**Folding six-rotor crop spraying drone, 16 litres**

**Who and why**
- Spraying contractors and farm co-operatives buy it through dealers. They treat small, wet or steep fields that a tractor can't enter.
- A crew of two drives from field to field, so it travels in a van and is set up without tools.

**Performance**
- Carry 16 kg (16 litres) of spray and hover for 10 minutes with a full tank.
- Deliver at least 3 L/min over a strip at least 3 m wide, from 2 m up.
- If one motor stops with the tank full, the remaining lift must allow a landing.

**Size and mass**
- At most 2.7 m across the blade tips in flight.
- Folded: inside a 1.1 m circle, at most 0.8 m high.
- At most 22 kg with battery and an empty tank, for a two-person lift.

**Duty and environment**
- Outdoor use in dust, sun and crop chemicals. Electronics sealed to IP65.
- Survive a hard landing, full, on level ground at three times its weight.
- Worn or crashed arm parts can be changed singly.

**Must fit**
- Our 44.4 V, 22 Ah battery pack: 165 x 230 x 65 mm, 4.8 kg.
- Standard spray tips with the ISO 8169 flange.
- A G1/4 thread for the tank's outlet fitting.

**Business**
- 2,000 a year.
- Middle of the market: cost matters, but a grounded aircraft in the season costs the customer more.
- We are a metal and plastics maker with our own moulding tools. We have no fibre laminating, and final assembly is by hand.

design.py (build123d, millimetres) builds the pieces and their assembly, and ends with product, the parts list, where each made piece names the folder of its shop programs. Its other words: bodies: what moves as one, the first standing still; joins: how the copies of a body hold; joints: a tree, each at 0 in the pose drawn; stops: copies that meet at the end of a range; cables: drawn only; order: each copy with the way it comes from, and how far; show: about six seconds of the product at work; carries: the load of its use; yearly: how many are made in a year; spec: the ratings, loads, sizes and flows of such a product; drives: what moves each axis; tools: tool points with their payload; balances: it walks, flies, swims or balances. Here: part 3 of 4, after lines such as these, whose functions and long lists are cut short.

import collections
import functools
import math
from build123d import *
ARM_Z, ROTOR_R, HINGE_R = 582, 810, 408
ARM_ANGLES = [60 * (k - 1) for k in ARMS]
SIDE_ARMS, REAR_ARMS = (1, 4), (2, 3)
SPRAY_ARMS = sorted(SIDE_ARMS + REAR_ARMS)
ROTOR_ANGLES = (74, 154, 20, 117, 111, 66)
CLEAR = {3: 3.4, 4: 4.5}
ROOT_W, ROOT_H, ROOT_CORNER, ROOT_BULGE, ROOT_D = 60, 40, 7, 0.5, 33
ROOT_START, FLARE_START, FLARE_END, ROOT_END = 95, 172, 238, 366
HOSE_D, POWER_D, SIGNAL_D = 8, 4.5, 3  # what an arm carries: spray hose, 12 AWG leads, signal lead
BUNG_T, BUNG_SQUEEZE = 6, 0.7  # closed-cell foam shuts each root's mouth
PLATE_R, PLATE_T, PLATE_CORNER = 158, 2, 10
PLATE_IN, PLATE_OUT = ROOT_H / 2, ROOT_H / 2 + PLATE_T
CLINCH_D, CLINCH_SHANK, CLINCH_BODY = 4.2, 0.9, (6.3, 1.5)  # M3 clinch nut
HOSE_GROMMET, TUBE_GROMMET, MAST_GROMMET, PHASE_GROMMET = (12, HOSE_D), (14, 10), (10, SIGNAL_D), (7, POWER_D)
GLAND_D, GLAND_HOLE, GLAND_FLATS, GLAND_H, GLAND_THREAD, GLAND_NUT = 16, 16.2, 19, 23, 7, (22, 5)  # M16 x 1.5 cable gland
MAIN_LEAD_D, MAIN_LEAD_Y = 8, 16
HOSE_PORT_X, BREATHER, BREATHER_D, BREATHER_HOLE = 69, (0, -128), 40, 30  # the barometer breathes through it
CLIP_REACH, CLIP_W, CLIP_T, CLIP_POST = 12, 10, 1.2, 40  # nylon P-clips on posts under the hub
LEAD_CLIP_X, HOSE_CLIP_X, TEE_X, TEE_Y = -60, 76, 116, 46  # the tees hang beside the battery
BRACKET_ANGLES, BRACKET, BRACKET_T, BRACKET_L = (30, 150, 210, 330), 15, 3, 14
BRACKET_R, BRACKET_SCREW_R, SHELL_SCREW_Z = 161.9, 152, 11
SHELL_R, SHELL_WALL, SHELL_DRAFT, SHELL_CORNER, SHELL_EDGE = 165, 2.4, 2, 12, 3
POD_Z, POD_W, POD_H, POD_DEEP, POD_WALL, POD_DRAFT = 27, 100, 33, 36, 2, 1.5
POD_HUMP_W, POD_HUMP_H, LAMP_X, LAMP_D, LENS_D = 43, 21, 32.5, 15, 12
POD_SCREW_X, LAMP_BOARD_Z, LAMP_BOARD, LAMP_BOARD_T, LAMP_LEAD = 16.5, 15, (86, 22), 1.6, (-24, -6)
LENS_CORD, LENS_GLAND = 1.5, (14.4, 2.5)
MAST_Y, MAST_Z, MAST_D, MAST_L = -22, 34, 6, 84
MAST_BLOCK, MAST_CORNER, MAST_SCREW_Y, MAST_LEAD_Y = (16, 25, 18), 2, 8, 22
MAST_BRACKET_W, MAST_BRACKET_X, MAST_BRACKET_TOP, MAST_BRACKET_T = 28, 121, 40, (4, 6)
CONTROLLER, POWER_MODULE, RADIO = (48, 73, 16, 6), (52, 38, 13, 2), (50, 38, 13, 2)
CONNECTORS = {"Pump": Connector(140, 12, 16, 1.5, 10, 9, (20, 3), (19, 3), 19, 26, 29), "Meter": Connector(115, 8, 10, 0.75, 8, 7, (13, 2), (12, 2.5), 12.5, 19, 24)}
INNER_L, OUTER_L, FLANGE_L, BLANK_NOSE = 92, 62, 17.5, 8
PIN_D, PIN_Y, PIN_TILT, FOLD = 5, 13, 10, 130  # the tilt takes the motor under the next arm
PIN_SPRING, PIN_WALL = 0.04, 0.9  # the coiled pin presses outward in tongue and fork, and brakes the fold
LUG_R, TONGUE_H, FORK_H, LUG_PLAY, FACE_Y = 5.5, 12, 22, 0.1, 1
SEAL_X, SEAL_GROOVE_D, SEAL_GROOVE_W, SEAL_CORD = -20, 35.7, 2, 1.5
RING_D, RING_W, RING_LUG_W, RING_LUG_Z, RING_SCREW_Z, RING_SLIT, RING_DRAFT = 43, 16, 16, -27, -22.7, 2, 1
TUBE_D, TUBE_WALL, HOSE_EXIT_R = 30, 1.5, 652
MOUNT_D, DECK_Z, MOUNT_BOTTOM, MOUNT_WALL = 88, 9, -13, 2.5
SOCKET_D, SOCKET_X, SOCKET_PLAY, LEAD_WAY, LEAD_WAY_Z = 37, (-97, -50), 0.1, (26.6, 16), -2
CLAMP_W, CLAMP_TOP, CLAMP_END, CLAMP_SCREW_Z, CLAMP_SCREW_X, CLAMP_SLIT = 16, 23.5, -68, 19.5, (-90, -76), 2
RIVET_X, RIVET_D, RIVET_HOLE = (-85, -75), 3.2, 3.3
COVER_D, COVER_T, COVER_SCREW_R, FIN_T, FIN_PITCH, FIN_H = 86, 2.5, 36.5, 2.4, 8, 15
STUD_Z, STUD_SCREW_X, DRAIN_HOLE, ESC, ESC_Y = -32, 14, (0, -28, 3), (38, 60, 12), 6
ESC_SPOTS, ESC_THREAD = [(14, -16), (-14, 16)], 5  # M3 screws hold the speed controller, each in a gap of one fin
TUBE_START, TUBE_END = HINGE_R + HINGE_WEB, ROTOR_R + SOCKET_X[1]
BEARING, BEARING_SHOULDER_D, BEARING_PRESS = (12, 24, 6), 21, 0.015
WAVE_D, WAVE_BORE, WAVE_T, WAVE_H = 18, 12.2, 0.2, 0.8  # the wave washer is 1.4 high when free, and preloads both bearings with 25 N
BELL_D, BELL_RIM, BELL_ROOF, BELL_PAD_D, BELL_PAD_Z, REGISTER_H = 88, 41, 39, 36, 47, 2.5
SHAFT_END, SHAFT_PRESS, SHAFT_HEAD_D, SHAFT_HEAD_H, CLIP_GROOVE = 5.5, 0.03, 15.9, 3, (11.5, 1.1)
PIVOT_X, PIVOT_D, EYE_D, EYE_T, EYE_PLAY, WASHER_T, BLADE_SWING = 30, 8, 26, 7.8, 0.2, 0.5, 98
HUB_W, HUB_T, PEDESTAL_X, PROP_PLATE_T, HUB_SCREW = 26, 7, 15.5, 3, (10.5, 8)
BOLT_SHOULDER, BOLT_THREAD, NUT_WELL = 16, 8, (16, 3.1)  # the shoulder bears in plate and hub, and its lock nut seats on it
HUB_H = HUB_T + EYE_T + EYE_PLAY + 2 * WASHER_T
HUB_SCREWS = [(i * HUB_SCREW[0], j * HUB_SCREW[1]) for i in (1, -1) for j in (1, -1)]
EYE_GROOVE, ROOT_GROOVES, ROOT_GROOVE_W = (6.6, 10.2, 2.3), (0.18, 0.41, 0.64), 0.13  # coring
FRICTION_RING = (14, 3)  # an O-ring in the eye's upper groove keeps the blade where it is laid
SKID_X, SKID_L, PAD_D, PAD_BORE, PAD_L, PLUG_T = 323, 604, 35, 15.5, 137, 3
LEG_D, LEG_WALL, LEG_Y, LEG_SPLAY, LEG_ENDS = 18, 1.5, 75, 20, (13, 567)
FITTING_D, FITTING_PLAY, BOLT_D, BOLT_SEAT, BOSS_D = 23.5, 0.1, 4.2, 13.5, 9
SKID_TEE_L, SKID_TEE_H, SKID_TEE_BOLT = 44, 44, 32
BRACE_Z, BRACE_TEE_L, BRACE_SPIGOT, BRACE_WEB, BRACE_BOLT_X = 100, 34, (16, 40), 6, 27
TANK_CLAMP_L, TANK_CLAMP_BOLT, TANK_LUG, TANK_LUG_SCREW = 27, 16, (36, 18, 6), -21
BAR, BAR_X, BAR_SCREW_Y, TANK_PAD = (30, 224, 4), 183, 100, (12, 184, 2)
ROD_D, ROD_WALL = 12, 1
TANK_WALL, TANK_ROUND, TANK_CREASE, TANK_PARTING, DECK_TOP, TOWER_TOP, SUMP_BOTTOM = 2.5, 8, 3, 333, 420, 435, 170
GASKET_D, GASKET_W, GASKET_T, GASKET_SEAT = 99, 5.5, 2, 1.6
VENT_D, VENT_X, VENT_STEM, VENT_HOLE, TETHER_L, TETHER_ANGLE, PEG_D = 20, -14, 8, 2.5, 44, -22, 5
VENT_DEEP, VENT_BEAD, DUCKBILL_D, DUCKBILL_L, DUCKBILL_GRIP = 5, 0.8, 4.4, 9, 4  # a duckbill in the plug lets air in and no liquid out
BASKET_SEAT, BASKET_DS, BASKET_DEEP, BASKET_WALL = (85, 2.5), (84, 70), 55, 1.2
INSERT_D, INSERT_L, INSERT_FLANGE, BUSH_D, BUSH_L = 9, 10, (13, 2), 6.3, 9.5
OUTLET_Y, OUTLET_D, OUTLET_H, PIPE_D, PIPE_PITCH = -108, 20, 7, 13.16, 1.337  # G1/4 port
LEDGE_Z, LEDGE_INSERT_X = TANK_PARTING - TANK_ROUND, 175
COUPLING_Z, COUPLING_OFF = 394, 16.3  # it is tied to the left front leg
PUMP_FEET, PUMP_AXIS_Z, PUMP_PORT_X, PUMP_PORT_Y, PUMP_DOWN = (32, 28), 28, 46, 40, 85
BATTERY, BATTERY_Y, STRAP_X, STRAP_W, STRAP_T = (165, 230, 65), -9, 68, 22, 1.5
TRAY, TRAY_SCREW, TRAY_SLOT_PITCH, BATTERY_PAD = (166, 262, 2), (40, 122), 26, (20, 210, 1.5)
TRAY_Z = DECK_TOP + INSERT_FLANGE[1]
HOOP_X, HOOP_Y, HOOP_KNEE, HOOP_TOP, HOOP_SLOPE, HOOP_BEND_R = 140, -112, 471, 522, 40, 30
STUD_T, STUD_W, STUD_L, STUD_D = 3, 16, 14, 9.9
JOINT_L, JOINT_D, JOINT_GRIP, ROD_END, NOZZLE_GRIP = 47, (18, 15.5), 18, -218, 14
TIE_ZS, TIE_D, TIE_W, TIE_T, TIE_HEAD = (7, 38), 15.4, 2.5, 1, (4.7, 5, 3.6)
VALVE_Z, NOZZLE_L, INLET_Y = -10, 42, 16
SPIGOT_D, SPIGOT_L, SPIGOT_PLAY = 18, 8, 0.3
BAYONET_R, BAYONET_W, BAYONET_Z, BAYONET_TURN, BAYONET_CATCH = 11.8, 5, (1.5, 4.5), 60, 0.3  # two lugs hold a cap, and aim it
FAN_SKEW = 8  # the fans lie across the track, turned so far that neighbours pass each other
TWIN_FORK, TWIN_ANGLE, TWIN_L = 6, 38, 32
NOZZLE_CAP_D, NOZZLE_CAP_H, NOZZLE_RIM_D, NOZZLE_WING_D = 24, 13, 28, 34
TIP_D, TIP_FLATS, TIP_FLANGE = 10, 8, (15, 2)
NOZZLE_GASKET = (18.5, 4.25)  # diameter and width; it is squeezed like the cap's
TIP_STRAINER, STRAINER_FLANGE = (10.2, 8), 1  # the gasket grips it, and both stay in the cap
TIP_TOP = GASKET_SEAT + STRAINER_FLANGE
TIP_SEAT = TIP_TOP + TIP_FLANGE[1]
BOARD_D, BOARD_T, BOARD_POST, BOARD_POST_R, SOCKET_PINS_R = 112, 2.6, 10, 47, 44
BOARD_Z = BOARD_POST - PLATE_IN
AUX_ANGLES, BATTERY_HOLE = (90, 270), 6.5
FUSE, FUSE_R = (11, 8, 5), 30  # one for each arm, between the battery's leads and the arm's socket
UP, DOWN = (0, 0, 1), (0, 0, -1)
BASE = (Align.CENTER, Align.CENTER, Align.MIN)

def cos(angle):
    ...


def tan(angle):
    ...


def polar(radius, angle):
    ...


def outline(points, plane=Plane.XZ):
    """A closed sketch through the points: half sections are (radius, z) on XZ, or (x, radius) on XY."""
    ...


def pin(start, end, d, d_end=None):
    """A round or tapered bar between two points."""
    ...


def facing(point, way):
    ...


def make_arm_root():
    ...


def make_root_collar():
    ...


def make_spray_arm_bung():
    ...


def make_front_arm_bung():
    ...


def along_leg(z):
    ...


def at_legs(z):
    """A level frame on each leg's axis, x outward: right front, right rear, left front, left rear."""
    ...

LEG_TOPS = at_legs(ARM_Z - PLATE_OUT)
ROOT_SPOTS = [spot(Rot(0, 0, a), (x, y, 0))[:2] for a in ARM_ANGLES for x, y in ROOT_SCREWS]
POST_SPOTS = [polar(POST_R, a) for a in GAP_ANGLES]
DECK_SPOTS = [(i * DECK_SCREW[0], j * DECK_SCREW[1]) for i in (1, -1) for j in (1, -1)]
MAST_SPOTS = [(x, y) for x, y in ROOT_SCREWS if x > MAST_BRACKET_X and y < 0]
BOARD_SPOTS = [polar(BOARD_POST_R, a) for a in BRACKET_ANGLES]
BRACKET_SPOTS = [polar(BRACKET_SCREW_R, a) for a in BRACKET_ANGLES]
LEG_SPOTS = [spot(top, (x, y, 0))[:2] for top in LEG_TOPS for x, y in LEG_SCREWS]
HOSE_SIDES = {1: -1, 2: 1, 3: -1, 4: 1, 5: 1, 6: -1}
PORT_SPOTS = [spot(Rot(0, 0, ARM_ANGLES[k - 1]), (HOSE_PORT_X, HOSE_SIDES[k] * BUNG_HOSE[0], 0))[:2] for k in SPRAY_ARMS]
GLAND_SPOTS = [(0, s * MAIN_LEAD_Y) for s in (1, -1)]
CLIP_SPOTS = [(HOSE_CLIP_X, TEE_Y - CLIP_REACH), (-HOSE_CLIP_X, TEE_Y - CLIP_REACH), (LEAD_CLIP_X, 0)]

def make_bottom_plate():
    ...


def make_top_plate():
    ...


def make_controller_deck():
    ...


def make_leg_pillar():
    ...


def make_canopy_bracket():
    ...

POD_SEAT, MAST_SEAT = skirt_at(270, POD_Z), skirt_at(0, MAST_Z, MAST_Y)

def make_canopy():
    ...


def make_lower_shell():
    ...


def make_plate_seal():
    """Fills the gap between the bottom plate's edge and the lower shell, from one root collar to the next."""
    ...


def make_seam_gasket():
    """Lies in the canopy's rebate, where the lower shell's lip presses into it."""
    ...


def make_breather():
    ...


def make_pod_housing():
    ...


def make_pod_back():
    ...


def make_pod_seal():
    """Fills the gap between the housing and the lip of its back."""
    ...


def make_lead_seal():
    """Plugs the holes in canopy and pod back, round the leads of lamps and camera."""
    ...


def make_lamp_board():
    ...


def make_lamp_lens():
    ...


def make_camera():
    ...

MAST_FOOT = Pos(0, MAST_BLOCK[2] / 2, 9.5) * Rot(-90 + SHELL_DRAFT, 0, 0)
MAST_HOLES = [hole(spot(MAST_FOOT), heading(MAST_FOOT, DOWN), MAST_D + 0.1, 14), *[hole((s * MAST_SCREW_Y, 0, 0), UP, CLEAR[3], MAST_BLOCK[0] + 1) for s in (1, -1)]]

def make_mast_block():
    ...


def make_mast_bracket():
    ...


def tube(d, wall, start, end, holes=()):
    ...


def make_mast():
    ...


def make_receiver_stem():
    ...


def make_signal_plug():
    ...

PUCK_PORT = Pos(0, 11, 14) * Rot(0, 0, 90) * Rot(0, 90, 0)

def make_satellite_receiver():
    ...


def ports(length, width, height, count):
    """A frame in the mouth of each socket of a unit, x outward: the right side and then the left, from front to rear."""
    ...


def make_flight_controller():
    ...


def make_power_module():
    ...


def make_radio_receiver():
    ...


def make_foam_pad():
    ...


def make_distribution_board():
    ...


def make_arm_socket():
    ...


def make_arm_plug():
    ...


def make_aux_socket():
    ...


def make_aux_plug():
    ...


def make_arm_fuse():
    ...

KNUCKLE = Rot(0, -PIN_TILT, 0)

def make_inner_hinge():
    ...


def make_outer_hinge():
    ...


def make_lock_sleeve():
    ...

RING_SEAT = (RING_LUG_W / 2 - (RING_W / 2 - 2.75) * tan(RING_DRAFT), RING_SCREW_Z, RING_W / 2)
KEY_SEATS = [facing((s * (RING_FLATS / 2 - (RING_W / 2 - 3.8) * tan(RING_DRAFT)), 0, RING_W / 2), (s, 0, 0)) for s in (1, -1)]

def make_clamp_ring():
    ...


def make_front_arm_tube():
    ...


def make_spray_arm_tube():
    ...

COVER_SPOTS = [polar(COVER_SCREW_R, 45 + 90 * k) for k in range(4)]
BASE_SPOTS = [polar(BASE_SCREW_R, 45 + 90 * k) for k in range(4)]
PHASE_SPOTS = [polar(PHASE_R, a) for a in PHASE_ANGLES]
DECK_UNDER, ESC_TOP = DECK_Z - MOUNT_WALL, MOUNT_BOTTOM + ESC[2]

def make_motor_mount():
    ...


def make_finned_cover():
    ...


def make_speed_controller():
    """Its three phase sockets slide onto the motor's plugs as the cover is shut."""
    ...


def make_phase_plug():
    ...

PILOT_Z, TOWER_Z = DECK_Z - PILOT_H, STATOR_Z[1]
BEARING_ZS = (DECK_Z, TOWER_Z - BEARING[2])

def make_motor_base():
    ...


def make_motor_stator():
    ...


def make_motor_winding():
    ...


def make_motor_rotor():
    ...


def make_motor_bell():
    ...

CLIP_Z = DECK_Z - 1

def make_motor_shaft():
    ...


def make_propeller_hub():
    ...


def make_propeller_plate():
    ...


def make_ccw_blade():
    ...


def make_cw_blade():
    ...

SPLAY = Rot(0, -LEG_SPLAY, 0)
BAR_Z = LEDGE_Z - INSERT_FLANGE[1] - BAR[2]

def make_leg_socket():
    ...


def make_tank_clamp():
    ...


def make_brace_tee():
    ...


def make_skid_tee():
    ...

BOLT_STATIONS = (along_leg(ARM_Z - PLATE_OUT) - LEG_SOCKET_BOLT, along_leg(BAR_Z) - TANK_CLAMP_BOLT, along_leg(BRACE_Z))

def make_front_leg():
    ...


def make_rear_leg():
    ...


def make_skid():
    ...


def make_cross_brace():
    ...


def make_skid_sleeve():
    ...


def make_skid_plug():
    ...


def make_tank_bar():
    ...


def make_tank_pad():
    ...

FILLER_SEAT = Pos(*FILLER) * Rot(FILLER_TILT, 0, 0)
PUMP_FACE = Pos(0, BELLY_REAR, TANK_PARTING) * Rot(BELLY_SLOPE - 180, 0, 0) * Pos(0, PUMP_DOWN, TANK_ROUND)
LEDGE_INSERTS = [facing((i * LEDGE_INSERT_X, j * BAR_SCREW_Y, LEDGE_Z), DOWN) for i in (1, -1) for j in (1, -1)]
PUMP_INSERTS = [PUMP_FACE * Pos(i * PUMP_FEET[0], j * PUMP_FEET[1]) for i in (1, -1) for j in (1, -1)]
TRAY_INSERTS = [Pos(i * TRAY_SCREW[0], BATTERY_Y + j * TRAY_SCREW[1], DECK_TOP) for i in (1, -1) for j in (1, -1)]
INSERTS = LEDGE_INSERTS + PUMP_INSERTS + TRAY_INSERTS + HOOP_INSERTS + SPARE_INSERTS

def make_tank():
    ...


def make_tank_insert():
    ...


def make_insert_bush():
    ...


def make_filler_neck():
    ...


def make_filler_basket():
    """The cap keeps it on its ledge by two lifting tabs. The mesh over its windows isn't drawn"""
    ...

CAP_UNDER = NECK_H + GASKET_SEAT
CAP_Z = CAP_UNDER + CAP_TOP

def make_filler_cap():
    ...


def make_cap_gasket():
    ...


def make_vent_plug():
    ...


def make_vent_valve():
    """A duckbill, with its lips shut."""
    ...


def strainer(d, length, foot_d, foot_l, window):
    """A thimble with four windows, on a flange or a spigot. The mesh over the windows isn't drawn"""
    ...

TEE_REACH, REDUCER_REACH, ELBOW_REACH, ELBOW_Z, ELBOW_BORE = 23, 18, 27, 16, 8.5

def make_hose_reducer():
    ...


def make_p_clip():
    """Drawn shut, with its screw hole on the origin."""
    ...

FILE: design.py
def pump_rotor(play):
    with BuildPart() as rotor:
        add([pin((0, -56 - play, PUMP_AXIS_Z), (0, 22 + play, PUMP_AXIS_Z), 8 + play / 10), pin((0, -48 - play, PUMP_AXIS_Z), (0, -8 + play, PUMP_AXIS_Z), 26 + 2 * play)])
        add(pin((0, 4, PUMP_AXIS_Z), (0, 18, PUMP_AXIS_Z), 24) if play else pin((1.5, 6, PUMP_AXIS_Z), (1.5, 16, PUMP_AXIS_Z), 16))
    return rotor.part


def make_pump_case():
    with BuildPart() as pump:
        with BuildSketch():
            RectangleRounded(2 * PUMP_FEET[0] + 12, 2 * PUMP_FEET[1] + 14, 6)
            with GridLocations(2 * PUMP_FEET[0], 2 * PUMP_FEET[1], 2, 2):
                Circle(CLEAR[4] / 2 + 0.25, mode=Mode.SUBTRACT)
        extrude(amount=3)
        with Locations((0, -20, 3)):
            Box(20, 28, 6, align=BASE)
        add(pin((0, -61, PUMP_AXIS_Z), (0, 2, PUMP_AXIS_Z), 44))
        with BuildSketch(Plane.XZ):
            with Locations((0, PUMP_AXIS_Z - 0.5)):
                RectangleRounded(50, 49, 9)
        extrude(amount=-62)
        add(pin((-PUMP_PORT_X, PUMP_PORT_Y, PUMP_AXIS_Z), (PUMP_PORT_X, PUMP_PORT_Y, PUMP_AXIS_Z), 18))
        add([pin((s * x, PUMP_PORT_Y, PUMP_AXIS_Z), (s * PUMP_PORT_X, PUMP_PORT_Y, PUMP_AXIS_Z), d) for s, x, d in ((1, 32, 10), (-1, 32, 8), (1, -PUMP_PORT_X, 6))], mode=Mode.SUBTRACT)
        add([pump_rotor(0.5), pin((0, -61, PUMP_AXIS_Z + 8), (0, -40, PUMP_AXIS_Z + 8), 4)], mode=Mode.SUBTRACT)
    return pump.part


def make_pump_rotor():
    return pump_rotor(0)


def make_battery_plate():
    with BuildPart() as plate:
        with BuildSketch():
            RectangleRounded(TRAY[0], TRAY[1], 6)
            with GridLocations(2 * TRAY_SCREW[0], 2 * TRAY_SCREW[1], 2, 2):
                Circle(CLEAR[4] / 2 + 0.5, mode=Mode.SUBTRACT)
            with GridLocations(2 * STRAP_X, BATTERY[1] + STRAP_T, 2, 2):
                RectangleRounded(STRAP_W + 2, 4, 1, mode=Mode.SUBTRACT)
            for side in (1, -1):
                with Locations((side * 29, 0)), GridLocations(0, TRAY_SLOT_PITCH, 1, 7):
                    SlotOverall(56, 12, rotation=side * 30, mode=Mode.SUBTRACT)
        extrude(amount=TRAY[2])
    return plate.part


def make_battery():
    with BuildPart() as battery:
        Box(*BATTERY, align=BASE)
        fillet(battery.edges(), 4)
    return battery.part


def make_battery_pad():
    with BuildPart() as pad:
        Box(*BATTERY_PAD, align=BASE)
    return pad.part


def make_battery_strap():
    under = TRAY[2] + BATTERY_PAD[2]
    with BuildPart() as strap:
        with BuildSketch(Plane.YZ):
            with Locations((0, (BATTERY[2] - under) / 2)):
                RectangleRounded(BATTERY[1] + 2 * STRAP_T, BATTERY[2] + under + 2 * STRAP_T, STRAP_T + 1)
                RectangleRounded(BATTERY[1], BATTERY[2] + under, 1, mode=Mode.SUBTRACT)
        extrude(amount=STRAP_W / 2, both=True)
    return strap.part


def make_strap_buckle():
    with BuildPart() as buckle:
        Box(STRAP_W + 7, 18, 6, align=BASE)
        chamfer(buckle.faces().sort_by(Axis.Z)[-1].edges(), 1.5)
        with Locations((0, 3, 6)):
            Box(STRAP_W, 2, 3, mode=Mode.SUBTRACT)
    return buckle.part


MAIN_PLUG_L, MAIN_PLUG_PITCH = 50, 16


def make_main_plug():
    with BuildPart() as plug:
        with BuildSketch():
            SlotOverall(MAIN_PLUG_PITCH + 17, 17)
        extrude(amount=MAIN_PLUG_L / 2, both=True, taper=3)
    return plug.part


def make_plug_cap():
    with BuildPart() as cap:
        with BuildSketch():
            SlotOverall(25, 16)
        extrude(amount=17, both=True, taper=14)
    return cap.part


HOOP_FOOT = TOWER_TOP + INSERT_FLANGE[1] + STUD_T
HOOP_SHOULDER = HOOP_X - (HOOP_TOP - HOOP_KNEE) / tan(HOOP_SLOPE)


def make_battery_hoop():
    side = [(HOOP_X, HOOP_FOOT), (HOOP_X, HOOP_KNEE), (HOOP_SHOULDER, HOOP_TOP)]
    with BuildPart() as hoop:
        with BuildLine(Plane.XZ):
            FilletPolyline(*side, *[(-x, z) for x, z in side[::-1]], radius=HOOP_BEND_R)
        with BuildSketch(Plane((HOOP_X, 0, HOOP_FOOT))):
            Circle(ROD_D / 2)
            Circle(ROD_D / 2 - ROD_WALL, mode=Mode.SUBTRACT)
        sweep()
    return hoop.part


def stud_core():
    return pin((0, 0, 0), (0, 0, STUD_T + STUD_L - 2), 5, 4.6)


def make_tube_stud():
    with BuildPart() as stud:
        with BuildSketch():
            SlotOverall(2 * STUD_SCREW_X + 11, STUD_W)
        extrude(amount=STUD_T, taper=2)
        add(pin((0, 0, STUD_T), (0, 0, STUD_T + STUD_L), STUD_D, STUD_D - 0.3))
        add(stud_core(), mode=Mode.SUBTRACT)
        with GridLocations(2 * STUD_SCREW_X, 0, 2, 1):
            Hole(CLEAR[4] / 2)
    return stud.part


# ---------------------------------------------------------------- Nozzle drops

def make_flexible_joint():
    stud, rod = STUD_D / 2 - 0.4, ROD_D / 2 - 0.25
    with BuildPart() as joint:
        revolve(outline([(stud, 0), (JOINT_D[0] / 2, 0), (JOINT_D[1] / 2, JOINT_L), (rod, JOINT_L), (rod, JOINT_L - JOINT_GRIP), (stud, JOINT_L - JOINT_GRIP)]))
    return joint.part


def make_cable_tie():
    """Drawn as it sits, pulled into the silicone."""
    with BuildPart() as tie:
        with BuildSketch():
            Circle(TIE_D / 2 + TIE_T)
        extrude(amount=TIE_W / 2, both=True)
        with Locations((-(TIE_D + TIE_HEAD[2]) / 2, 0, 0)):
            Box(*TIE_HEAD[::-1])
        Hole(TIE_D / 2)
    return tie.part


ROD_TOP = STUD_Z - STUD_T - JOINT_L + JOINT_GRIP


def make_drop_rod():
    return tube(ROD_D, ROD_WALL, 0, ROD_TOP - ROD_END)


FAN = Rot(0, 0, FAN_SKEW)
LOCKED, ENTRY = 90 - BAYONET_TURN / 2, 90 + BAYONET_TURN / 2
NOZZLE_CAP_TOP = SPIGOT_L - 0.5


def lug_pair(angle, low, high, play=0.0):
    with BuildPart() as lugs:
        with BuildSketch(Plane.XY.offset(low)):
            Circle(BAYONET_R + play)
            Rectangle(3 * BAYONET_R, BAYONET_W + 2 * play, rotation=angle, mode=Mode.INTERSECT)
        extrude(amount=high - low)
    return lugs.part


def strainer_room():
    return pin((0, 0, 0), (0, 0, TIP_STRAINER[1] + 2), NOZZLE_GASKET[0] - 2 * NOZZLE_GASKET[1] + 2)


def bayonet_window():
    """A lug turns in it over a catch and up to its end, where the gasket keeps it."""
    stop = BAYONET_R * cos(LOCKED - math.degrees(math.asin(BAYONET_W / 2 / BAYONET_R))) + 0.05
    (low, high), catch = BAYONET_Z, SPIGOT_D / 2 * cos(LOCKED) - BAYONET_W / 2
    section = [(-stop, low - 0.6), (stop, low - 0.6), (stop, high), (catch, high), (catch - 0.5, high - BAYONET_CATCH), (catch - 2, high), (-stop, high)]
    with BuildPart() as window:
        extrude(outline(section), NOZZLE_WING_D, dir=(0, 1, 0))
    return window.part


def bayonet_ways():
    return [lug_pair(ENTRY, BAYONET_Z[1] - 1, SPIGOT_L, 0.3), bayonet_window(), Rot(0, 0, 180) * bayonet_window()]


def make_nozzle_body():
    foot = SPIGOT_L - NOZZLE_L
    with BuildPart() as body:
        revolve(outline([(0, 0), (ROD_D / 2 + 0.1, 0), (ROD_D / 2 + 0.1, NOZZLE_GRIP), (8, NOZZLE_GRIP), (8.5, foot + 6), (11.5, foot + 4), (11.5, foot),
                         (SPIGOT_D / 2, foot), (SPIGOT_D / 2, -NOZZLE_L), (0, -NOZZLE_L)]))
        add(Pos(0, 0, -NOZZLE_L) * FAN * lug_pair(LOCKED, *BAYONET_Z))
        add(Pos(0, 0, -NOZZLE_L) * strainer_room(), mode=Mode.SUBTRACT)
        add([pin((0, INLET_Y + 6.5, VALVE_Z), (0, -16, VALVE_Z), 15), pin((0, -16, VALVE_Z), (0, -30, VALVE_Z), 29, 27), pin((0, INLET_Y, VALVE_Z), (0, INLET_Y, 22), 12)])
        add([pin((0, -30, VALVE_Z), (0, -28, VALVE_Z), 20), pin((0, INLET_Y, 22), (0, INLET_Y, 8), 6), pin((0, INLET_Y, 8), (0, INLET_Y, VALVE_Z), 4),
             pin((0, INLET_Y + 2.5, VALVE_Z), (0, -20, VALVE_Z), 5), pin((0, 0, VALVE_Z), (0, 0, -NOZZLE_L), 4)], mode=Mode.SUBTRACT)
        add(pin((0, -28, VALVE_Z), (0, -30, VALVE_Z), 8))
    return body.part


TWIN_ENDS = [Pos(0, 0, -TWIN_FORK) * Rot(0, s * TWIN_ANGLE, 0) * Pos(0, 0, -TWIN_L) for s in (1, -1)]


def make_twin_adapter():
    with BuildPart() as twin:
        add(pin((0, 0, -4), (0, 0, NOZZLE_CAP_TOP), NOZZLE_RIM_D))
        add(pin((0, 0, -4), (0, 0, -TWIN_FORK - 4), 22, 20))
        for end in TWIN_ENDS:
            add([end * pin((0, 0, 1), (0, 0, TWIN_L), 15), end * pin((0, 0, 0), (0, 0, SPIGOT_L), SPIGOT_D), end * FAN * lug_pair(LOCKED, *BAYONET_Z)])
        add([pin((0, 0, -GASKET_SEAT), (0, 0, SPIGOT_L), SPIGOT_D + SPIGOT_PLAY), pin((0, 0, 0), (0, 0, -TWIN_FORK - 3), 6), *[FAN * way for way in bayonet_ways()]], mode=Mode.SUBTRACT)
        for end in TWIN_ENDS:
            add([end * pin((0, 0, 0), (0, 0, TWIN_L), 4), end * strainer_room()], mode=Mode.SUBTRACT)
    return twin.part


NOZZLE_CAP_END = NOZZLE_CAP_TOP - NOZZLE_CAP_H - 4


def tip_section(z, play=0.0):
    """The tip's flats run the way of its slit."""
    with BuildSketch(Plane.XY.offset(z)) as sketch:
        Circle(TIP_D / 2 + play)
        Rectangle(2 * TIP_D, TIP_FLATS + 2 * play, mode=Mode.INTERSECT)
    return sketch.sketch


def nozzle_cap_room():
    bore = SPIGOT_D + SPIGOT_PLAY
    with BuildPart() as room:
        add(pin((0, 0, NOZZLE_CAP_TOP), (0, 0, -TIP_SEAT), bore + 0.2, bore - 0.1))
        loft([tip_section(-TIP_SEAT, 0.15), tip_section(NOZZLE_CAP_END, 0.08)], ruled=True)
    return room.part


def make_nozzle_cap():
    floor, r = NOZZLE_CAP_TOP - NOZZLE_CAP_H, NOZZLE_CAP_D / 2
    with BuildPart() as cap:
        for angle in (0, 60, 120):
            with BuildSketch(Plane.XY.offset(NOZZLE_CAP_TOP)):
                SlotOverall(NOZZLE_WING_D if angle == 0 else NOZZLE_RIM_D - 0.4, 3.4, rotation=angle)
            extrude(amount=NOZZLE_CAP_H - 2.5, dir=DOWN, taper=2)
        revolve(outline([(0, NOZZLE_CAP_TOP), (NOZZLE_RIM_D / 2, NOZZLE_CAP_TOP), (NOZZLE_RIM_D / 2 - 0.1, BAYONET_Z[1]), (r, BAYONET_Z[1]), (r - 0.5, floor + 2), (r - 1.5, floor - 1),
                         (7.5, floor - 2), (7, NOZZLE_CAP_END), (0, NOZZLE_CAP_END)]))
        add([nozzle_cap_room(), *bayonet_ways()], mode=Mode.SUBTRACT)
    return cap.part


def make_spray_tip():
    r = TIP_FLANGE[0] / 2
    with BuildPart() as tip:
        extrude(tip_section(-TIP_SEAT), 14 - TIP_SEAT, dir=DOWN)
        revolve(outline([(0, 0), (r, 0), (r, -8.7), (3.5, -14), (0, -14)]), mode=Mode.INTERSECT)
        add(pin((0, 0, -TIP_TOP), (0, 0, -TIP_SEAT), TIP_FLANGE[0]))
        revolve(outline([(0, 0), (2, 0), (2, -10), (0.5, -11.5), (0.5, -14), (0, -14)]), mode=Mode.SUBTRACT)
        extrude(outline([(0, -12), (1, -14), (-1, -14)], Plane.YZ), TIP_D, both=True, mode=Mode.SUBTRACT)
    return tip.part


def make_tip_strainer():
    return strainer(*TIP_STRAINER, TIP_FLANGE[0], STRAINER_FLANGE, 4.5)


def make_nozzle_gasket():
    return tube(*NOZZLE_GASKET, -GASKET_T / 2, GASKET_T / 2)


# ---------------------------------------------------------------- Standard parts

def screw(size, length, head="cap"):
    """ISO 4762 cap screw or ISO 7380 button screw."""
    wide, high, key = {("cap", 3): (5.5, 3, 2.5), ("cap", 4): (7, 4, 3), ("button", 3): (5.7, 1.65, 2), ("button", 4): (7.6, 2.2, 2.5)}[head, size]
    crown = [(wide / 2, 0.9 * high), (0.45 * wide, high)] if head == "cap" else [(wide / 2, 0.2 * high), (0.4 * wide, 0.65 * high), (0.24 * wide, high)]
    with BuildPart() as piece:
        revolve(outline([(0, -length), (0.39 * size, -length), (size / 2, 0.12 * size - length), (size / 2, 0), (wide / 2, 0), *crown, (0, high)]))
        with BuildSketch(Plane.XY.offset(high)):
            RegularPolygon(key / 2, 6, major_radius=False)
        extrude(amount=-0.55 * high, mode=Mode.SUBTRACT)
    return piece.part


def make_pod_screw():
    with BuildPart() as piece:
        revolve(outline([(0, -25), (0.3, -25), (1.45, -22.7), (1.45, 0), (2.75, 0), (2.75, 1.4), (1.8, 2.4), (0, 2.4)]))
    return piece.part


def lock_nut(size):
    flats, body, high = {3: (5.5, 2.4, 4), 4: (7, 3.2, 5), 6: (10, 5.2, 7)}[size]
    with BuildPart() as nut:
        with BuildSketch():
            RegularPolygon(flats / 2, 6, major_radius=False)
        extrude(amount=body)
        add(pin((0, 0, body), (0, 0, high), 0.94 * flats, 0.8 * flats))
        Hole(size / 2)
    return nut.part


def make_clinch_nut():
    with BuildPart() as nut:
        add([pin((0, 0, -CLINCH_SHANK), (0, 0, 0), CLINCH_D), pin((0, 0, 0), (0, 0, CLINCH_BODY[1]), CLINCH_BODY[0])])
        Hole(1.5)
    return nut.part


STANDOFF_FLATS = {3: 5.5, 4: 7}


def standoff_threads(size, length):
    return [((0, 0, z), (0, 0, z + s * min(2 * size + 2, length / 2))) for z, s in ((0, 1), (length, -1))]


def standoff(size, length):
    with BuildPart() as post:
        with BuildSketch():
            RegularPolygon(STANDOFF_FLATS[size] / 2, 6, major_radius=False)
        extrude(amount=length)
        add([pin(*ends, size) for ends in standoff_threads(size, length)], mode=Mode.SUBTRACT)
    return post.part


def grommet(size, bore, panel):
    """The push-in kind, with a cone behind the panel."""
    r, rim, barb = size / 2, size / 2 + 2, size / 2 + 1.2
    with BuildPart() as ring:
        revolve(outline([(bore / 2, 2), (rim - 0.8, 2), (rim, 1), (rim, 0), (r, 0), (r, -panel), (barb, -panel), (r - 0.3, -panel - 2), (bore / 2, -panel - 2)]))
    return ring.part


def make_lead_gland():
    """Body, sealing ring, insert and dome nut, as tightened."""
    r, neck = GLAND_D / 2, GLAND_FLATS / 2 - 0.6
    with BuildPart() as gland:
        revolve(outline([(0, -GLAND_THREAD), (r - 0.7, -GLAND_THREAD), (r, 0.7 - GLAND_THREAD), (r, 0), (neck, 0), (neck, GLAND_H - 5), (r, GLAND_H - 2), (r - 2, GLAND_H), (0, GLAND_H)]))
        for z, high in ((1, 4.5), (7, 9)):
            with BuildSketch(Plane.XY.offset(z)):
                RegularPolygon(GLAND_FLATS / 2, 6, major_radius=False)
            extrude(amount=high)
        Hole(MAIN_LEAD_D / 2)
    return gland.part


def panel_nut(d, flats, thick):
    with BuildPart() as nut:
        with BuildSketch():
            RegularPolygon(flats / 2, 6, major_radius=False)
            Circle(d / 2, mode=Mode.SUBTRACT)
        extrude(amount=thick)
    return nut.part


def panel_socket(c):
    """Its flange seals on the inside of the plate, and its thread points out along z."""
    r, (wide, thick) = c.panel_thread / 2, c.flange
    with BuildPart() as socket:
        revolve(outline([(0, -c.tail), (r - 1, -c.tail), (r - 1, -thick), (wide / 2, -thick), (wide / 2, 0), (r, 0), (r, c.front), (c.thread / 2, c.front), (c.thread / 2, 1), (0, 1)]))
    return socket.part


def socket_nut(c):
    return panel_nut(c.panel_thread, *c.nut)


PLUG_START = 1.5


def angled_plug(c):
    """As it stands in its socket. Its ring screws in while the keyed body keeps still"""
    bend = PLUG_START + c.turn
    with BuildPart() as plug:
        add(pin((0, 0, c.front), (0, 0, bend + c.body / 2), c.body))
        fillet(plug.edges().sort_by(Axis.Z)[-1], 1.5)
        add([pin((0, 0, PLUG_START), (0, 0, c.front), c.thread), pin((0, 0, bend), (c.arm, 0, bend), 0.7 * c.body, 0.6 * c.body)])
    return plug.part


def make_tube_grommet():
    """Drawn as it sits, bent round the tube."""
    size, bore = TUBE_GROMMET
    with BuildPart() as ring:
        add(tube(TUBE_D + 4, TUBE_WALL + 4, -size, size))
        add(pin((0, 0, 0), (TUBE_D, 0, 0), size + 4), mode=Mode.INTERSECT)
        add(tube(TUBE_D, TUBE_WALL, -size, size).cut(pin((0, 0, 0), (TUBE_D, 0, 0), size)), mode=Mode.SUBTRACT)
        add(pin((0, 0, 0), (TUBE_D, 0, 0), bore), mode=Mode.SUBTRACT)
    return ring.part


def make_blind_rivet():
    r, back = RIVET_D / 2, TUBE_D / 2 - TUBE_WALL - SOCKET_D / 2
    with BuildPart() as rivet:
        revolve(outline([(0, 0.4), (1, 0.4), (1, 1.3), (2.2, 1.05), (3.35, 0.45), (3.35, 0), (r, 0), (r, back - 0.1), (2.3, back - 1.3), (1.7, back - RIVET_D), (0, back - RIVET_D)]))
    return rivet.part

def make_hinge_pin():
    """Its turns of strip are drawn as one wall"""
    with BuildPart() as coil:
        Cylinder((PIN_D + PIN_SPRING) / 2, FORK_H, align=BASE)
        chamfer(coil.edges().filter_by(GeomType.CIRCLE), 0.4)
        Hole(PIN_D / 2 - PIN_WALL)
    return coil.part


def o_ring(bore, cord):
    with BuildPart() as ring:
        Torus((bore + cord) / 2, cord / 2)
    return ring.part


def make_bearing_outer_ring():
    r, wide = BEARING[1] / 2, BEARING[2]
    with BuildPart() as ring:
        revolve(outline([(r, 0), (r, wide), (9.9, wide), (9.9, wide - 0.3), (8, wide - 0.3), (8, 0.3), (9.9, 0.3), (9.9, 0)]))
    return ring.part


def make_bearing_inner_ring():
    return tube(15.8, 1.9, 0, BEARING[2])


def make_wave_washer():
    """Three waves, drawn at the working height."""
    rise = (WAVE_H - WAVE_T) / 2
    rims = [Edge.make_spline([(*polar(d / 2, a), rise + rise * cos(3 * a)) for a in range(0, 360, 10)], periodic=True) for d in (WAVE_BORE, WAVE_D)]
    with BuildPart() as washer:
        extrude(Face.make_surface_from_curves(*rims), WAVE_T, dir=UP)
    return washer.part


def make_circlip():
    inner = CLIP_GROOVE[0] / 2
    with BuildPart() as clip:
        with BuildSketch():
            with Locations((0, 0.36)):
                Circle(inner + 1.44)
            with Locations((-3.35, -0.6 * inner), (3.35, -0.6 * inner)):
                Rectangle(3.4, inner + 3.3, align=(Align.CENTER, Align.MAX))
            Circle(inner + 3.3, mode=Mode.INTERSECT)
            Circle(inner, mode=Mode.SUBTRACT)
            Rectangle(3.3, 3 * inner, align=(Align.CENTER, Align.MAX), mode=Mode.SUBTRACT)
            with Locations((-3.35, -6.55), (3.35, -6.55)):
                Circle(0.85, mode=Mode.SUBTRACT)
        extrude(amount=1)
    return clip.part


def make_blade_bolt():
    with BuildPart() as bolt:
        revolve(outline([(0, -BOLT_THREAD), (2.4, -BOLT_THREAD), (3, 0.6 - BOLT_THREAD), (3, 0), (PIVOT_D / 2 - 0.01, 0), (PIVOT_D / 2 - 0.01, BOLT_SHOULDER), (6.5, BOLT_SHOULDER), (6.5, BOLT_SHOULDER + 3.5),
                         (6, BOLT_SHOULDER + 4), (0, BOLT_SHOULDER + 4)]))
        with BuildSketch(Plane.XY.offset(BOLT_SHOULDER + 4)):
            RegularPolygon(2, 6, major_radius=False)
        extrude(amount=-3, mode=Mode.SUBTRACT)
    return bolt.part


# ---------------------------------------------------------------- Where the pieces stand

HUB = Pos(0, 0, ARM_Z)
FLIP, ALONG_X = Rot(180, 0, 0), Rot(0, 90, 0)
AT_ARMS = [HUB * Rot(0, 0, a) for a in ARM_ANGLES]
AT_HINGES = [arm * Pos(HINGE_R, 0, 0) for arm in AT_ARMS]
AT_MOTORS = [arm * Pos(ROTOR_R, 0, 0) for arm in AT_ARMS]
AT_ROTORS = [Pos(motor.position) * Rot(0, 0, a) for motor, a in zip(AT_MOTORS, ROTOR_ANGLES)]
AT_BLADES = [rotor * Rot(0, 0, a) * Pos(PIVOT_X, 0, BELL_PAD_Z + HUB_T + WASHER_T + EYE_T / 2) for rotor in AT_ROTORS for a in (0, 180)]
AT_RINGS = [hinge * Plane((x, 0, 0), x_dir=(0, way, 0), z_dir=(way, 0, 0)).location for hinge in AT_HINGES for x, way in ((-INNER_L + RING_W, -1), (OUTER_L - RING_W, 1))]
AT_BUNGS = [arm * Plane((ROOT_START + BUNG_T * (1 - side) / 2, 0, 0), x_dir=(0, side, 0), z_dir=(side, 0, 0)).location for arm, side in zip(AT_ARMS, HOSE_SIDES.values())]
AT_PHASES = [motor * Pos(x, y, 0) for motor in AT_MOTORS for x, y in PHASE_SPOTS]
AT_PIVOTS = [rotor * Rot(0, 0, a) * Pos(PIVOT_X, 0, BELL_PAD_Z + HUB_H + PROP_PLATE_T - BOLT_SHOULDER) for rotor in AT_ROTORS for a in (0, 180)]
AT_SPRAYS = [AT_MOTORS[k - 1] for k in SPRAY_ARMS]
AT_NOZZLES = [Pos(motor.position) * Pos(0, 0, ROD_END) for motor in AT_SPRAYS]
AT_TWINS = [AT_NOZZLES[k - 1] * Pos(0, 0, -NOZZLE_L) for k in SIDE_ARMS]
AT_TIPS = [AT_NOZZLES[k - 1] * Pos(0, 0, -NOZZLE_L) * end * FAN for k in SPRAY_ARMS for end in (TWIN_ENDS if k in SIDE_ARMS else [Pos()])]
AT_REDUCERS = [motor * Pos(-70, 0, -97) * Rot(0, 42, 0) for motor in AT_SPRAYS]
AT_LEGS = [foot * SPLAY for foot in at_legs(PAD_D / 2)]
AT_SKID_TEES = [leg * Rot(0, 0, -90) for leg in AT_LEGS]
AT_SKIDS = [Pos(s * SKID_X, 0, PAD_D / 2) * Rot(0, -s * LEG_SPLAY, 0) * Plane((0, 0, 0), x_dir=(0, 0, 1), z_dir=(0, 1, 0)).location for s in (1, -1)]
AT_SKID_ENDS = [skid * turn * Pos(0, 0, SKID_L / 2) for skid in AT_SKIDS for turn in (Pos(), FLIP)]
AT_BRACE_TEES = at_legs(BRACE_Z)[::2]
AT_BARS = [Location((s * BAR_X, 0, BAR_Z), (0, 0, 90 - 90 * s)) for s in (1, -1)]
LEG_BOLTS = [*[leg * Pos(0, 0, s) for s in BOLT_STATIONS[:2] for leg in AT_LEGS], *AT_BRACE_TEES, *[tee * Pos(0, 0, z) for z in (0, SKID_TEE_BOLT) for tee in AT_SKID_TEES]]
BRACE_BOLTS = [tee * Pos(-BRACE_BOLT_X, 0, 0) for tee in AT_BRACE_TEES]
AT_BOARD, AT_GLANDS = HUB * Pos(0, 0, BOARD_Z), [HUB * Pos(x, y, -PLATE_OUT) * FLIP for x, y in GLAND_SPOTS]
AT_CONNECTORS = {name: HUB * Pos(0, c.y, -PLATE_IN) * FLIP for name, c in CONNECTORS.items()}
AT_POSTS = [HUB * Pos(x, y, -PLATE_OUT - CLIP_POST) for x, y in CLIP_SPOTS]
AT_CLIPS = [*[post * Rot(0, 0, 90) * FLIP for post in AT_POSTS], AT_POSTS[2] * Rot(0, 0, -90) * FLIP * Pos(0, 0, 2 * CLIP_T)]
AT_SOCKETS = [AT_BOARD * Rot(0, 0, a) * Pos(SOCKET_PINS_R, 0, BOARD_T) for a in [*ARM_ANGLES, *AUX_ANGLES]]
AT_FUSES = [AT_BOARD * Rot(0, 0, a) * Pos(FUSE_R, 0, BOARD_T) for a in ARM_ANGLES]
AT_POD, AT_MAST = HUB * POD_SEAT, HUB * MAST_SEAT * MAST_FOOT * Pos(0, 0, -MAST_HOLES[0]["depth"])
AT_CONTROLLER, AT_POWER, AT_RADIO = HUB * Pos(0, 0, PLATE_OUT + PLATE_T + 2), HUB * Pos(0, -124, PLATE_OUT), HUB * Pos(0, 124, PLATE_OUT)
CONTROLLER_PORTS = ("arm 6", "satellite", "arm 1", "arm 2", "meter", "radio", "power", "arm 5", "arm 4", None, "arm 3", "pump")
PLUGGED = {use: (unit, at * port) for unit, at, size, uses in (
    ("Flight controller-1", AT_CONTROLLER, CONTROLLER, CONTROLLER_PORTS), ("Power module-1", AT_POWER, POWER_MODULE, (None, None, "12 V", "5 V")),
    ("Radio receiver-1", AT_RADIO, RADIO, ("link", None, "camera", None))) for use, port in zip(uses, ports(*size)) if use}
PLUGGED["receiver"] = ("Satellite receiver-1", AT_MAST * Pos(0, 0, MAST_L) * PUCK_PORT)
AT_PUMP, AT_ELBOW = PUMP_FACE * Pos(0, 0, INSERT_FLANGE[1]), Pos(0, OUTLET_Y, SUMP_BOTTOM - OUTLET_H) * FLIP
AT_CAP = FILLER_SEAT * Rot(0, 0, TETHER_ANGLE)
AT_BATTERY = Pos(0, BATTERY_Y, TRAY_Z + TRAY[2] + BATTERY_PAD[2])
AT_STUDS = [*[motor * Pos(0, 0, STUD_Z) * FLIP for motor in AT_SPRAYS], *[Pos(s * HOOP_X, HOOP_Y, HOOP_FOOT - STUD_T) * Rot(0, 0, 90) for s in (1, -1)]]
AT_METER = Pos(118, -40, 143) * Rot(25, 0, 0) * Rot(0, 0, 95)
AT_LEG_TIE = AT_LEGS[2] * Pos(0, 0, along_leg(COUPLING_Z)) * Rot(0, 0, 180)
AT_COUPLING = AT_LEG_TIE * Pos(0, COUPLING_OFF, 0) * Rot(0, -90, 0)
AT_TEES = [Pos(-118, -48, 502) * Rot(0, -18, 0) * Rot(10, 0, 0), *[Pos(s * TEE_X, TEE_Y, AT_POSTS[0].position.Z - CLIP_T - HOSE_D / 2) * Rot(0, 0, 90 * s) for s in (-1, 1)]]
AT_MAIN_PLUG, AT_PLUG_CAP = Pos(-232, -60, 428) * Rot(0, 14, 0), Pos(-241, -60, 357)
TEE_MOUTHS = [facing(Vector(way) * TEE_REACH, way) for way in ((1, 0, 0), (-1, 0, 0), (0, 1, 0))]
LINE_MOUTHS = [facing((s * REDUCER_REACH, 0, 0), (s, 0, 0)) for s in (-1, 1)]

# Every machine screw by its name: size, length, head and places. Screws have locked threads, bolts have lock nuts.
SCREWS = {
    "Root screw": (4, 8, "cap", [HUB * facing((x, y, s * PLATE_OUT), (0, 0, s)) for s in (-1, 1) for x, y in ROOT_SPOTS if s < 0 or (x, y) not in MAST_SPOTS]),
    "Mast bracket screw": (4, 12, "cap", [HUB * Pos(x, y, PLATE_OUT + MAST_BRACKET_T[0]) for x, y in MAST_SPOTS]),
    "Leg socket screw": (4, 50, "cap", [HUB * Pos(x, y, PLATE_OUT) for x, y in LEG_SPOTS]),
    "Post screw": (4, 8, "cap", [HUB * Pos(x, y, -PLATE_IN) for x, y in CLIP_SPOTS]),
    "Clip screw": (4, 10, "button", [AT_CLIPS[n] * Pos(0, 0, 2 * CLIP_T) for n in (0, 1, 3)]),
    "Board screw": (3, 6, "cap", [*[HUB * facing((x, y, -PLATE_OUT), DOWN) for x, y in BOARD_SPOTS], *[AT_BOARD * Pos(x, y, BOARD_T) for x, y in BOARD_SPOTS]]),
    "Shell screw": (3, 10, "cap", [HUB * facing((x, y, -PLATE_OUT - 2), DOWN) for x, y in POST_SPOTS]),
    "Top plate screw": (3, 8, "cap", [HUB * Pos(x, y, PLATE_OUT) for x, y in BRACKET_SPOTS + POST_SPOTS]),
    "Deck screw": (3, 8, "cap", [HUB * Pos(x, y, PLATE_OUT + PLATE_T) for x, y in DECK_SPOTS]),
    "Canopy screw": (3, 8, "button", [HUB * Rot(0, 0, a) * facing((SHELL_R - (SHELL_SCREW_Z - 2.85) * tan(SHELL_DRAFT), 0, SHELL_SCREW_Z), (1, 0, 0)) for a in BRACKET_ANGLES]),
    "Mast screw": (3, 25, "button", [HUB * MAST_SEAT * Pos(s * MAST_SCREW_Y, 0, MAST_BLOCK[0]) for s in (1, -1)]),
    "Ring screw": (3, 16, "cap", [ring * facing(RING_SEAT, (1, 0, 0)) for ring in AT_RINGS]),
    "Key screw": (4, 8, "button", [ring * seat for ring in AT_RINGS for seat in KEY_SEATS]),
    "Mount screw": (3, 16, "cap", [motor * facing((x, CLAMP_W / 2, CLAMP_SCREW_Z), (0, 1, 0)) for motor in AT_MOTORS for x in CLAMP_SCREW_X]),
    "Motor screw": (4, 10, "cap", [motor * facing((x, y, DECK_UNDER), DOWN) for motor in AT_MOTORS for x, y in BASE_SPOTS]),
    "Cover screw": (3, 8, "cap", [motor * facing((x, y, MOUNT_BOTTOM - COVER_T), DOWN) for motor in AT_MOTORS for x, y in COVER_SPOTS]),
    "Controller screw": (3, 6, "cap", [motor * facing((x, y, MOUNT_BOTTOM - COVER_T), DOWN) for motor in AT_MOTORS for x, y in ESC_SPOTS]),
    "Hub screw": (4, 25, "cap", [rotor * Pos(x, y, BELL_PAD_Z + HUB_H + PROP_PLATE_T) for rotor in AT_ROTORS for x, y in HUB_SCREWS]),
    "Stud screw": (4, 10, "button", [stud * Pos(s * STUD_SCREW_X, 0, STUD_T) for stud in AT_STUDS for s in (1, -1)]),
    "Leg bolt": (4, 35, "cap", [place * facing((0, BOLT_SEAT, 0), (0, 1, 0)) for place in LEG_BOLTS]),
    "Brace bolt": (3, 20, "cap", [place * Pos(0, 0, ROD_D / 2) for place in BRACE_BOLTS]),
    "Bar screw": (4, 10, "button", [clamp * Pos(TANK_LUG_SCREW, 0, BAR[2]) for clamp in at_legs(BAR_Z)]),
    "Tank screw": (4, 10, "button", [insert * Pos(0, 0, INSERT_FLANGE[1] + grip) for inserts, grip in ((LEDGE_INSERTS, BAR[2]), (PUMP_INSERTS, 3), (TRAY_INSERTS, TRAY[2])) for insert in inserts]),
}
LEG_NUTS = [place * facing((0, -BOLT_SEAT, 0), (0, -1, 0)) for place in LEG_BOLTS]
BRACE_NUTS = [place * facing((0, 0, -ROD_D / 2), DOWN) for place in BRACE_BOLTS]
RIVETS = [motor * facing((x, s * SOCKET_D / 2, 0), (0, s, 0)) for motor in AT_MOTORS for s in (1, -1) for x in RIVET_X]


def placed(piece, places, shift=Pos()):
    return [place * shift * piece for place in places]


def screws(name):
    size, length, head, places = SCREWS[name]
    return placed(screw(size, length, head), places)


if __name__ == "__main__":
    assembly = Compound(children=[
        HUB * Pos(0, 0, -PLATE_OUT) * make_bottom_plate(),  # Bottom plate-1
        HUB * Pos(0, 0, PLATE_IN) * make_top_plate(),  # Top plate-1
        *placed(make_arm_root(), AT_ARMS),  # Arm root
        *placed(make_root_collar(), AT_ARMS),  # Root collar
        *placed(make_spray_arm_bung(), AT_BUNGS[:4]),  # Spray arm bung
        *placed(make_front_arm_bung(), AT_BUNGS[4:]),  # Front arm bung
        *placed(make_leg_pillar(), LEG_TOPS, Pos(0, 0, PLATE_T)),  # Leg pillar
        *placed(make_clinch_nut(), [HUB * Pos(x, y, PLATE_IN) for x, y in DECK_SPOTS], FLIP),  # Deck nut
        *placed(standoff(3, ROOT_H), [HUB * Pos(x, y, -PLATE_IN) for x, y in POST_SPOTS]),  # Frame standoff
        *placed(standoff(3, BOARD_POST), [HUB * Pos(x, y, -PLATE_IN) for x, y in BOARD_SPOTS]),  # Board standoff
        *placed(make_canopy_bracket(), [HUB * Rot(0, 0, a) for a in BRACKET_ANGLES], Pos(BRACKET_R, 0, PLATE_IN) * Rot(0, 180, 0)),  # Canopy bracket
        HUB * Pos(0, 0, PLATE_OUT) * make_controller_deck(),  # Controller deck-1
        *placed(make_lead_gland(), AT_GLANDS),  # Lead gland
        *placed(panel_nut(GLAND_D, *GLAND_NUT), AT_GLANDS, Pos(0, 0, -PLATE_T) * FLIP),  # Gland nut
        AT_CONNECTORS["Pump"] * panel_socket(CONNECTORS["Pump"]),  # Pump socket-1
        AT_CONNECTORS["Pump"] * Pos(0, 0, PLATE_T) * socket_nut(CONNECTORS["Pump"]),  # Pump socket nut-1
        AT_CONNECTORS["Pump"] * angled_plug(CONNECTORS["Pump"]),  # Pump plug-1
        AT_CONNECTORS["Meter"] * panel_socket(CONNECTORS["Meter"]),  # Meter socket-1
        AT_CONNECTORS["Meter"] * Pos(0, 0, PLATE_T) * socket_nut(CONNECTORS["Meter"]),  # Meter socket nut-1
        AT_CONNECTORS["Meter"] * angled_plug(CONNECTORS["Meter"]),  # Meter plug-1
        HUB * Pos(*BREATHER, -PLATE_OUT) * FLIP * make_breather(),  # Breather-1
        *placed(standoff(4, CLIP_POST), AT_POSTS),  # Clip post
        *placed(make_p_clip(), AT_CLIPS),  # P-clip
        *placed(grommet(*HOSE_GROMMET, PLATE_T), [HUB * Pos(x, y, -PLATE_IN) for x, y in PORT_SPOTS]),  # Hub grommet
        HUB * make_canopy(),  # Canopy-1
        HUB * make_lower_shell(),  # Lower shell-1
        *placed(make_plate_seal(), AT_ARMS),  # Plate seal
        *placed(make_seam_gasket(), AT_ARMS),  # Seam gasket
        AT_BOARD * make_distribution_board(),  # Distribution board-1
        *placed(make_arm_socket(), AT_SOCKETS[:6]),  # Arm socket
        *placed(make_arm_plug(), AT_SOCKETS[:6]),  # Arm plug
        *placed(make_aux_socket(), AT_SOCKETS[6:]),  # Aux socket
        *placed(make_aux_plug(), AT_SOCKETS[6:]),  # Aux plug
        *placed(make_arm_fuse(), AT_FUSES),  # Arm fuse
        HUB * Pos(0, 0, PLATE_OUT + PLATE_T) * make_foam_pad(),  # Foam pad-1
        AT_CONTROLLER * make_flight_controller(),  # Flight controller-1
        AT_POWER * make_power_module(),  # Power module-1
        AT_RADIO * make_radio_receiver(),  # Radio receiver-1
        *placed(make_signal_plug(), [port for _, port in PLUGGED.values()]),  # Signal plug
        AT_POD * make_pod_housing(),  # Pod housing-1
        AT_POD * make_pod_back(),  # Pod back-1
        AT_POD * make_pod_seal(),  # Pod seal-1
        AT_POD * make_lead_seal(),  # Lead seal-1
        AT_POD * Pos(0, 0, LAMP_BOARD_Z) * make_lamp_board(),  # Lamp board-1
        *placed(make_lamp_lens(), [AT_POD * Pos(s * LAMP_X, 0, 0) for s in (1, -1)]),  # Lamp lens
        AT_POD * make_camera(),  # Camera-1
        AT_POD * Pos(0, 0, POD_DEEP - POD_WALL - LENS_CORD / 2) * o_ring(LENS_D, LENS_CORD),  # Lens seal-1
        *placed(make_pod_screw(), [AT_POD * Pos(s * POD_SCREW_X, 0, -SHELL_WALL) for s in (1, -1)], FLIP),  # Pod screw
        HUB * MAST_SEAT * make_mast_block(),  # Mast block-1
        HUB * make_mast_bracket(),  # Mast bracket-1
        HUB * MAST_SEAT * Pos(MAST_LEAD_Y, 0, 0) * grommet(*MAST_GROMMET, SHELL_WALL),  # Mast grommet-1
        AT_MAST * make_mast(),  # Mast-1
        AT_MAST * Pos(0, 0, MAST_L) * make_receiver_stem(),  # Receiver stem-1
        AT_MAST * Pos(0, 0, MAST_L) * make_satellite_receiver(),  # Satellite receiver-1
        *placed(make_inner_hinge(), AT_HINGES),  # Inner hinge
        *placed(make_outer_hinge(), AT_HINGES),  # Outer hinge
        *placed(make_hinge_pin(), AT_HINGES, KNUCKLE * Pos(0, PIN_Y, -FORK_H / 2)),  # Hinge pin
        *placed(make_lock_sleeve(), AT_HINGES),  # Lock sleeve
        *placed(o_ring(SEAL_GROOVE_D, SEAL_CORD), AT_HINGES, Pos(SEAL_X, 0, 0) * ALONG_X),  # Sleeve seal
        *placed(make_clamp_ring(), AT_RINGS),  # Clamp ring
        *placed(make_spray_arm_tube(), AT_ARMS[:4], Pos(TUBE_START, 0, 0) * ALONG_X),  # Spray arm tube
        *placed(make_front_arm_tube(), AT_ARMS[4:], Pos(TUBE_START, 0, 0) * ALONG_X),  # Front arm tube
        *placed(make_tube_grommet(), AT_ARMS[:4], Pos(HOSE_EXIT_R, 0, 0) * ALONG_X),  # Tube grommet
        *placed(make_motor_mount(), AT_MOTORS),  # Motor mount
        *placed(make_blind_rivet(), RIVETS),  # Blind rivet
        *placed(make_finned_cover(), AT_MOTORS),  # Finned cover
        *placed(make_speed_controller(), AT_MOTORS, Pos(0, 0, MOUNT_BOTTOM)),  # Speed controller
        *placed(grommet(*PHASE_GROMMET, MOUNT_WALL), AT_PHASES, Pos(0, 0, DECK_Z)),  # Phase grommet
        *placed(make_phase_plug(), AT_PHASES, Pos(0, 0, ESC_TOP)),  # Phase plug
        *placed(make_motor_base(), AT_MOTORS),  # Motor base
        *placed(make_motor_stator(), AT_MOTORS),  # Motor stator
        *placed(make_motor_winding(), AT_MOTORS),  # Motor winding
        *placed(make_bearing_outer_ring(), [motor * Pos(0, 0, z) for motor in AT_MOTORS for z in BEARING_ZS]),  # Bearing outer ring
        *placed(make_bearing_inner_ring(), [motor * Pos(0, 0, z) for motor in AT_MOTORS for z in BEARING_ZS]),  # Bearing inner ring
        *placed(make_motor_rotor(), AT_ROTORS),  # Motor rotor
        *placed(make_motor_bell(), AT_ROTORS),  # Motor bell
        *placed(make_motor_shaft(), AT_ROTORS),  # Motor shaft
        *placed(make_circlip(), AT_ROTORS, Pos(0, 0, CLIP_Z)),  # Circlip
        *placed(make_wave_washer(), AT_ROTORS, Pos(0, 0, TOWER_Z)),  # Wave washer
        *placed(make_propeller_hub(), AT_ROTORS, Pos(0, 0, BELL_PAD_Z)),  # Propeller hub
        *placed(make_propeller_plate(), AT_ROTORS, Pos(0, 0, BELL_PAD_Z + HUB_H)),  # Propeller plate
        *placed(make_blade_bolt(), AT_PIVOTS),  # Blade bolt
        *placed(lock_nut(6), AT_PIVOTS, FLIP),  # Blade nut
        *placed(tube(22, 6.9, 0, WASHER_T), [at * Pos(0, 0, z) for at in AT_BLADES for z in (-EYE_T / 2 - WASHER_T, EYE_T / 2 + EYE_PLAY)]),  # Friction washer
        *placed(o_ring(*FRICTION_RING), AT_BLADES, Pos(0, 0, (EYE_T + EYE_PLAY - EYE_GROOVE[2]) / 2)),  # Friction ring
        *placed(make_ccw_blade(), [at for k, at in enumerate(AT_BLADES) if k % 4 < 2]),  # CCW blade
        *placed(make_cw_blade(), [at for k, at in enumerate(AT_BLADES) if k % 4 > 1]),  # CW blade
        *placed(make_tube_stud(), AT_STUDS),  # Tube stud
        *placed(make_flexible_joint(), AT_STUDS[:4], Pos(0, 0, STUD_T)),  # Flexible joint
        *placed(make_cable_tie(), [stud * Pos(0, 0, STUD_T + z) for stud in AT_STUDS[:4] for z in TIE_ZS]),  # Cable tie
        *placed(make_drop_rod(), AT_NOZZLES),  # Drop rod
        *placed(make_nozzle_body(), AT_NOZZLES),  # Nozzle body
        *placed(make_twin_adapter(), AT_TWINS),  # Twin adapter
        *placed(make_spray_tip(), AT_TIPS),  # Spray tip
        *placed(make_tip_strainer(), AT_TIPS, Pos(0, 0, -GASKET_SEAT)),  # Tip strainer
        *placed(make_nozzle_gasket(), AT_TIPS + AT_TWINS, Pos(0, 0, -GASKET_SEAT / 2)),  # Nozzle gasket
        *placed(make_nozzle_cap(), AT_TIPS),  # Nozzle cap
        *placed(make_hose_reducer(), AT_REDUCERS),  # Hose reducer
        *placed(make_leg_socket(), LEG_TOPS),  # Leg socket
        *placed(make_front_leg(), AT_LEGS[::2]),  # Front leg
        *placed(make_rear_leg(), AT_LEGS[1::2]),  # Rear leg
        *placed(make_tank_clamp(), at_legs(BAR_Z)),  # Tank clamp
        *placed(make_tank_bar(), AT_BARS),  # Tank bar
        *placed(make_tank_pad(), AT_BARS, Pos(LEDGE_INSERT_X - BAR_X, 0, BAR[2])),  # Tank pad
        *placed(make_brace_tee(), AT_BRACE_TEES),  # Brace tee
        Pos(0, -LEG_Y, BRACE_Z) * ALONG_X * Rot(0, 0, 90) * make_cross_brace(),  # Cross brace-1
        *placed(make_skid_tee(), AT_SKID_TEES),  # Skid tee
        *placed(make_skid(), AT_SKIDS),  # Skid
        *placed(make_skid_sleeve(), AT_SKID_ENDS),  # Skid sleeve
        *placed(make_skid_plug(), AT_SKID_ENDS),  # Skid plug
        Pos() * make_tank(),  # Tank-1
        *placed(make_tank_insert(), INSERTS),  # Tank insert
        *placed(make_insert_bush(), INSERTS),  # Insert bush
        FILLER_SEAT * make_filler_neck(),  # Filler neck-1
        FILLER_SEAT * Pos(0, 0, BASKET_SEAT[1]) * make_filler_basket(),  # Filler basket-1
        AT_CAP * make_filler_cap(),  # Filler cap-1
        AT_CAP * Pos(0, 0, CAP_UNDER - GASKET_T) * make_cap_gasket(),  # Cap gasket-1
        AT_CAP * Pos(VENT_X, 0, CAP_Z) * make_vent_plug(),  # Vent plug-1
        AT_CAP * Pos(VENT_X, 0, CAP_Z - VENT_DEEP + DUCKBILL_GRIP) * make_vent_valve(),  # Vent valve-1
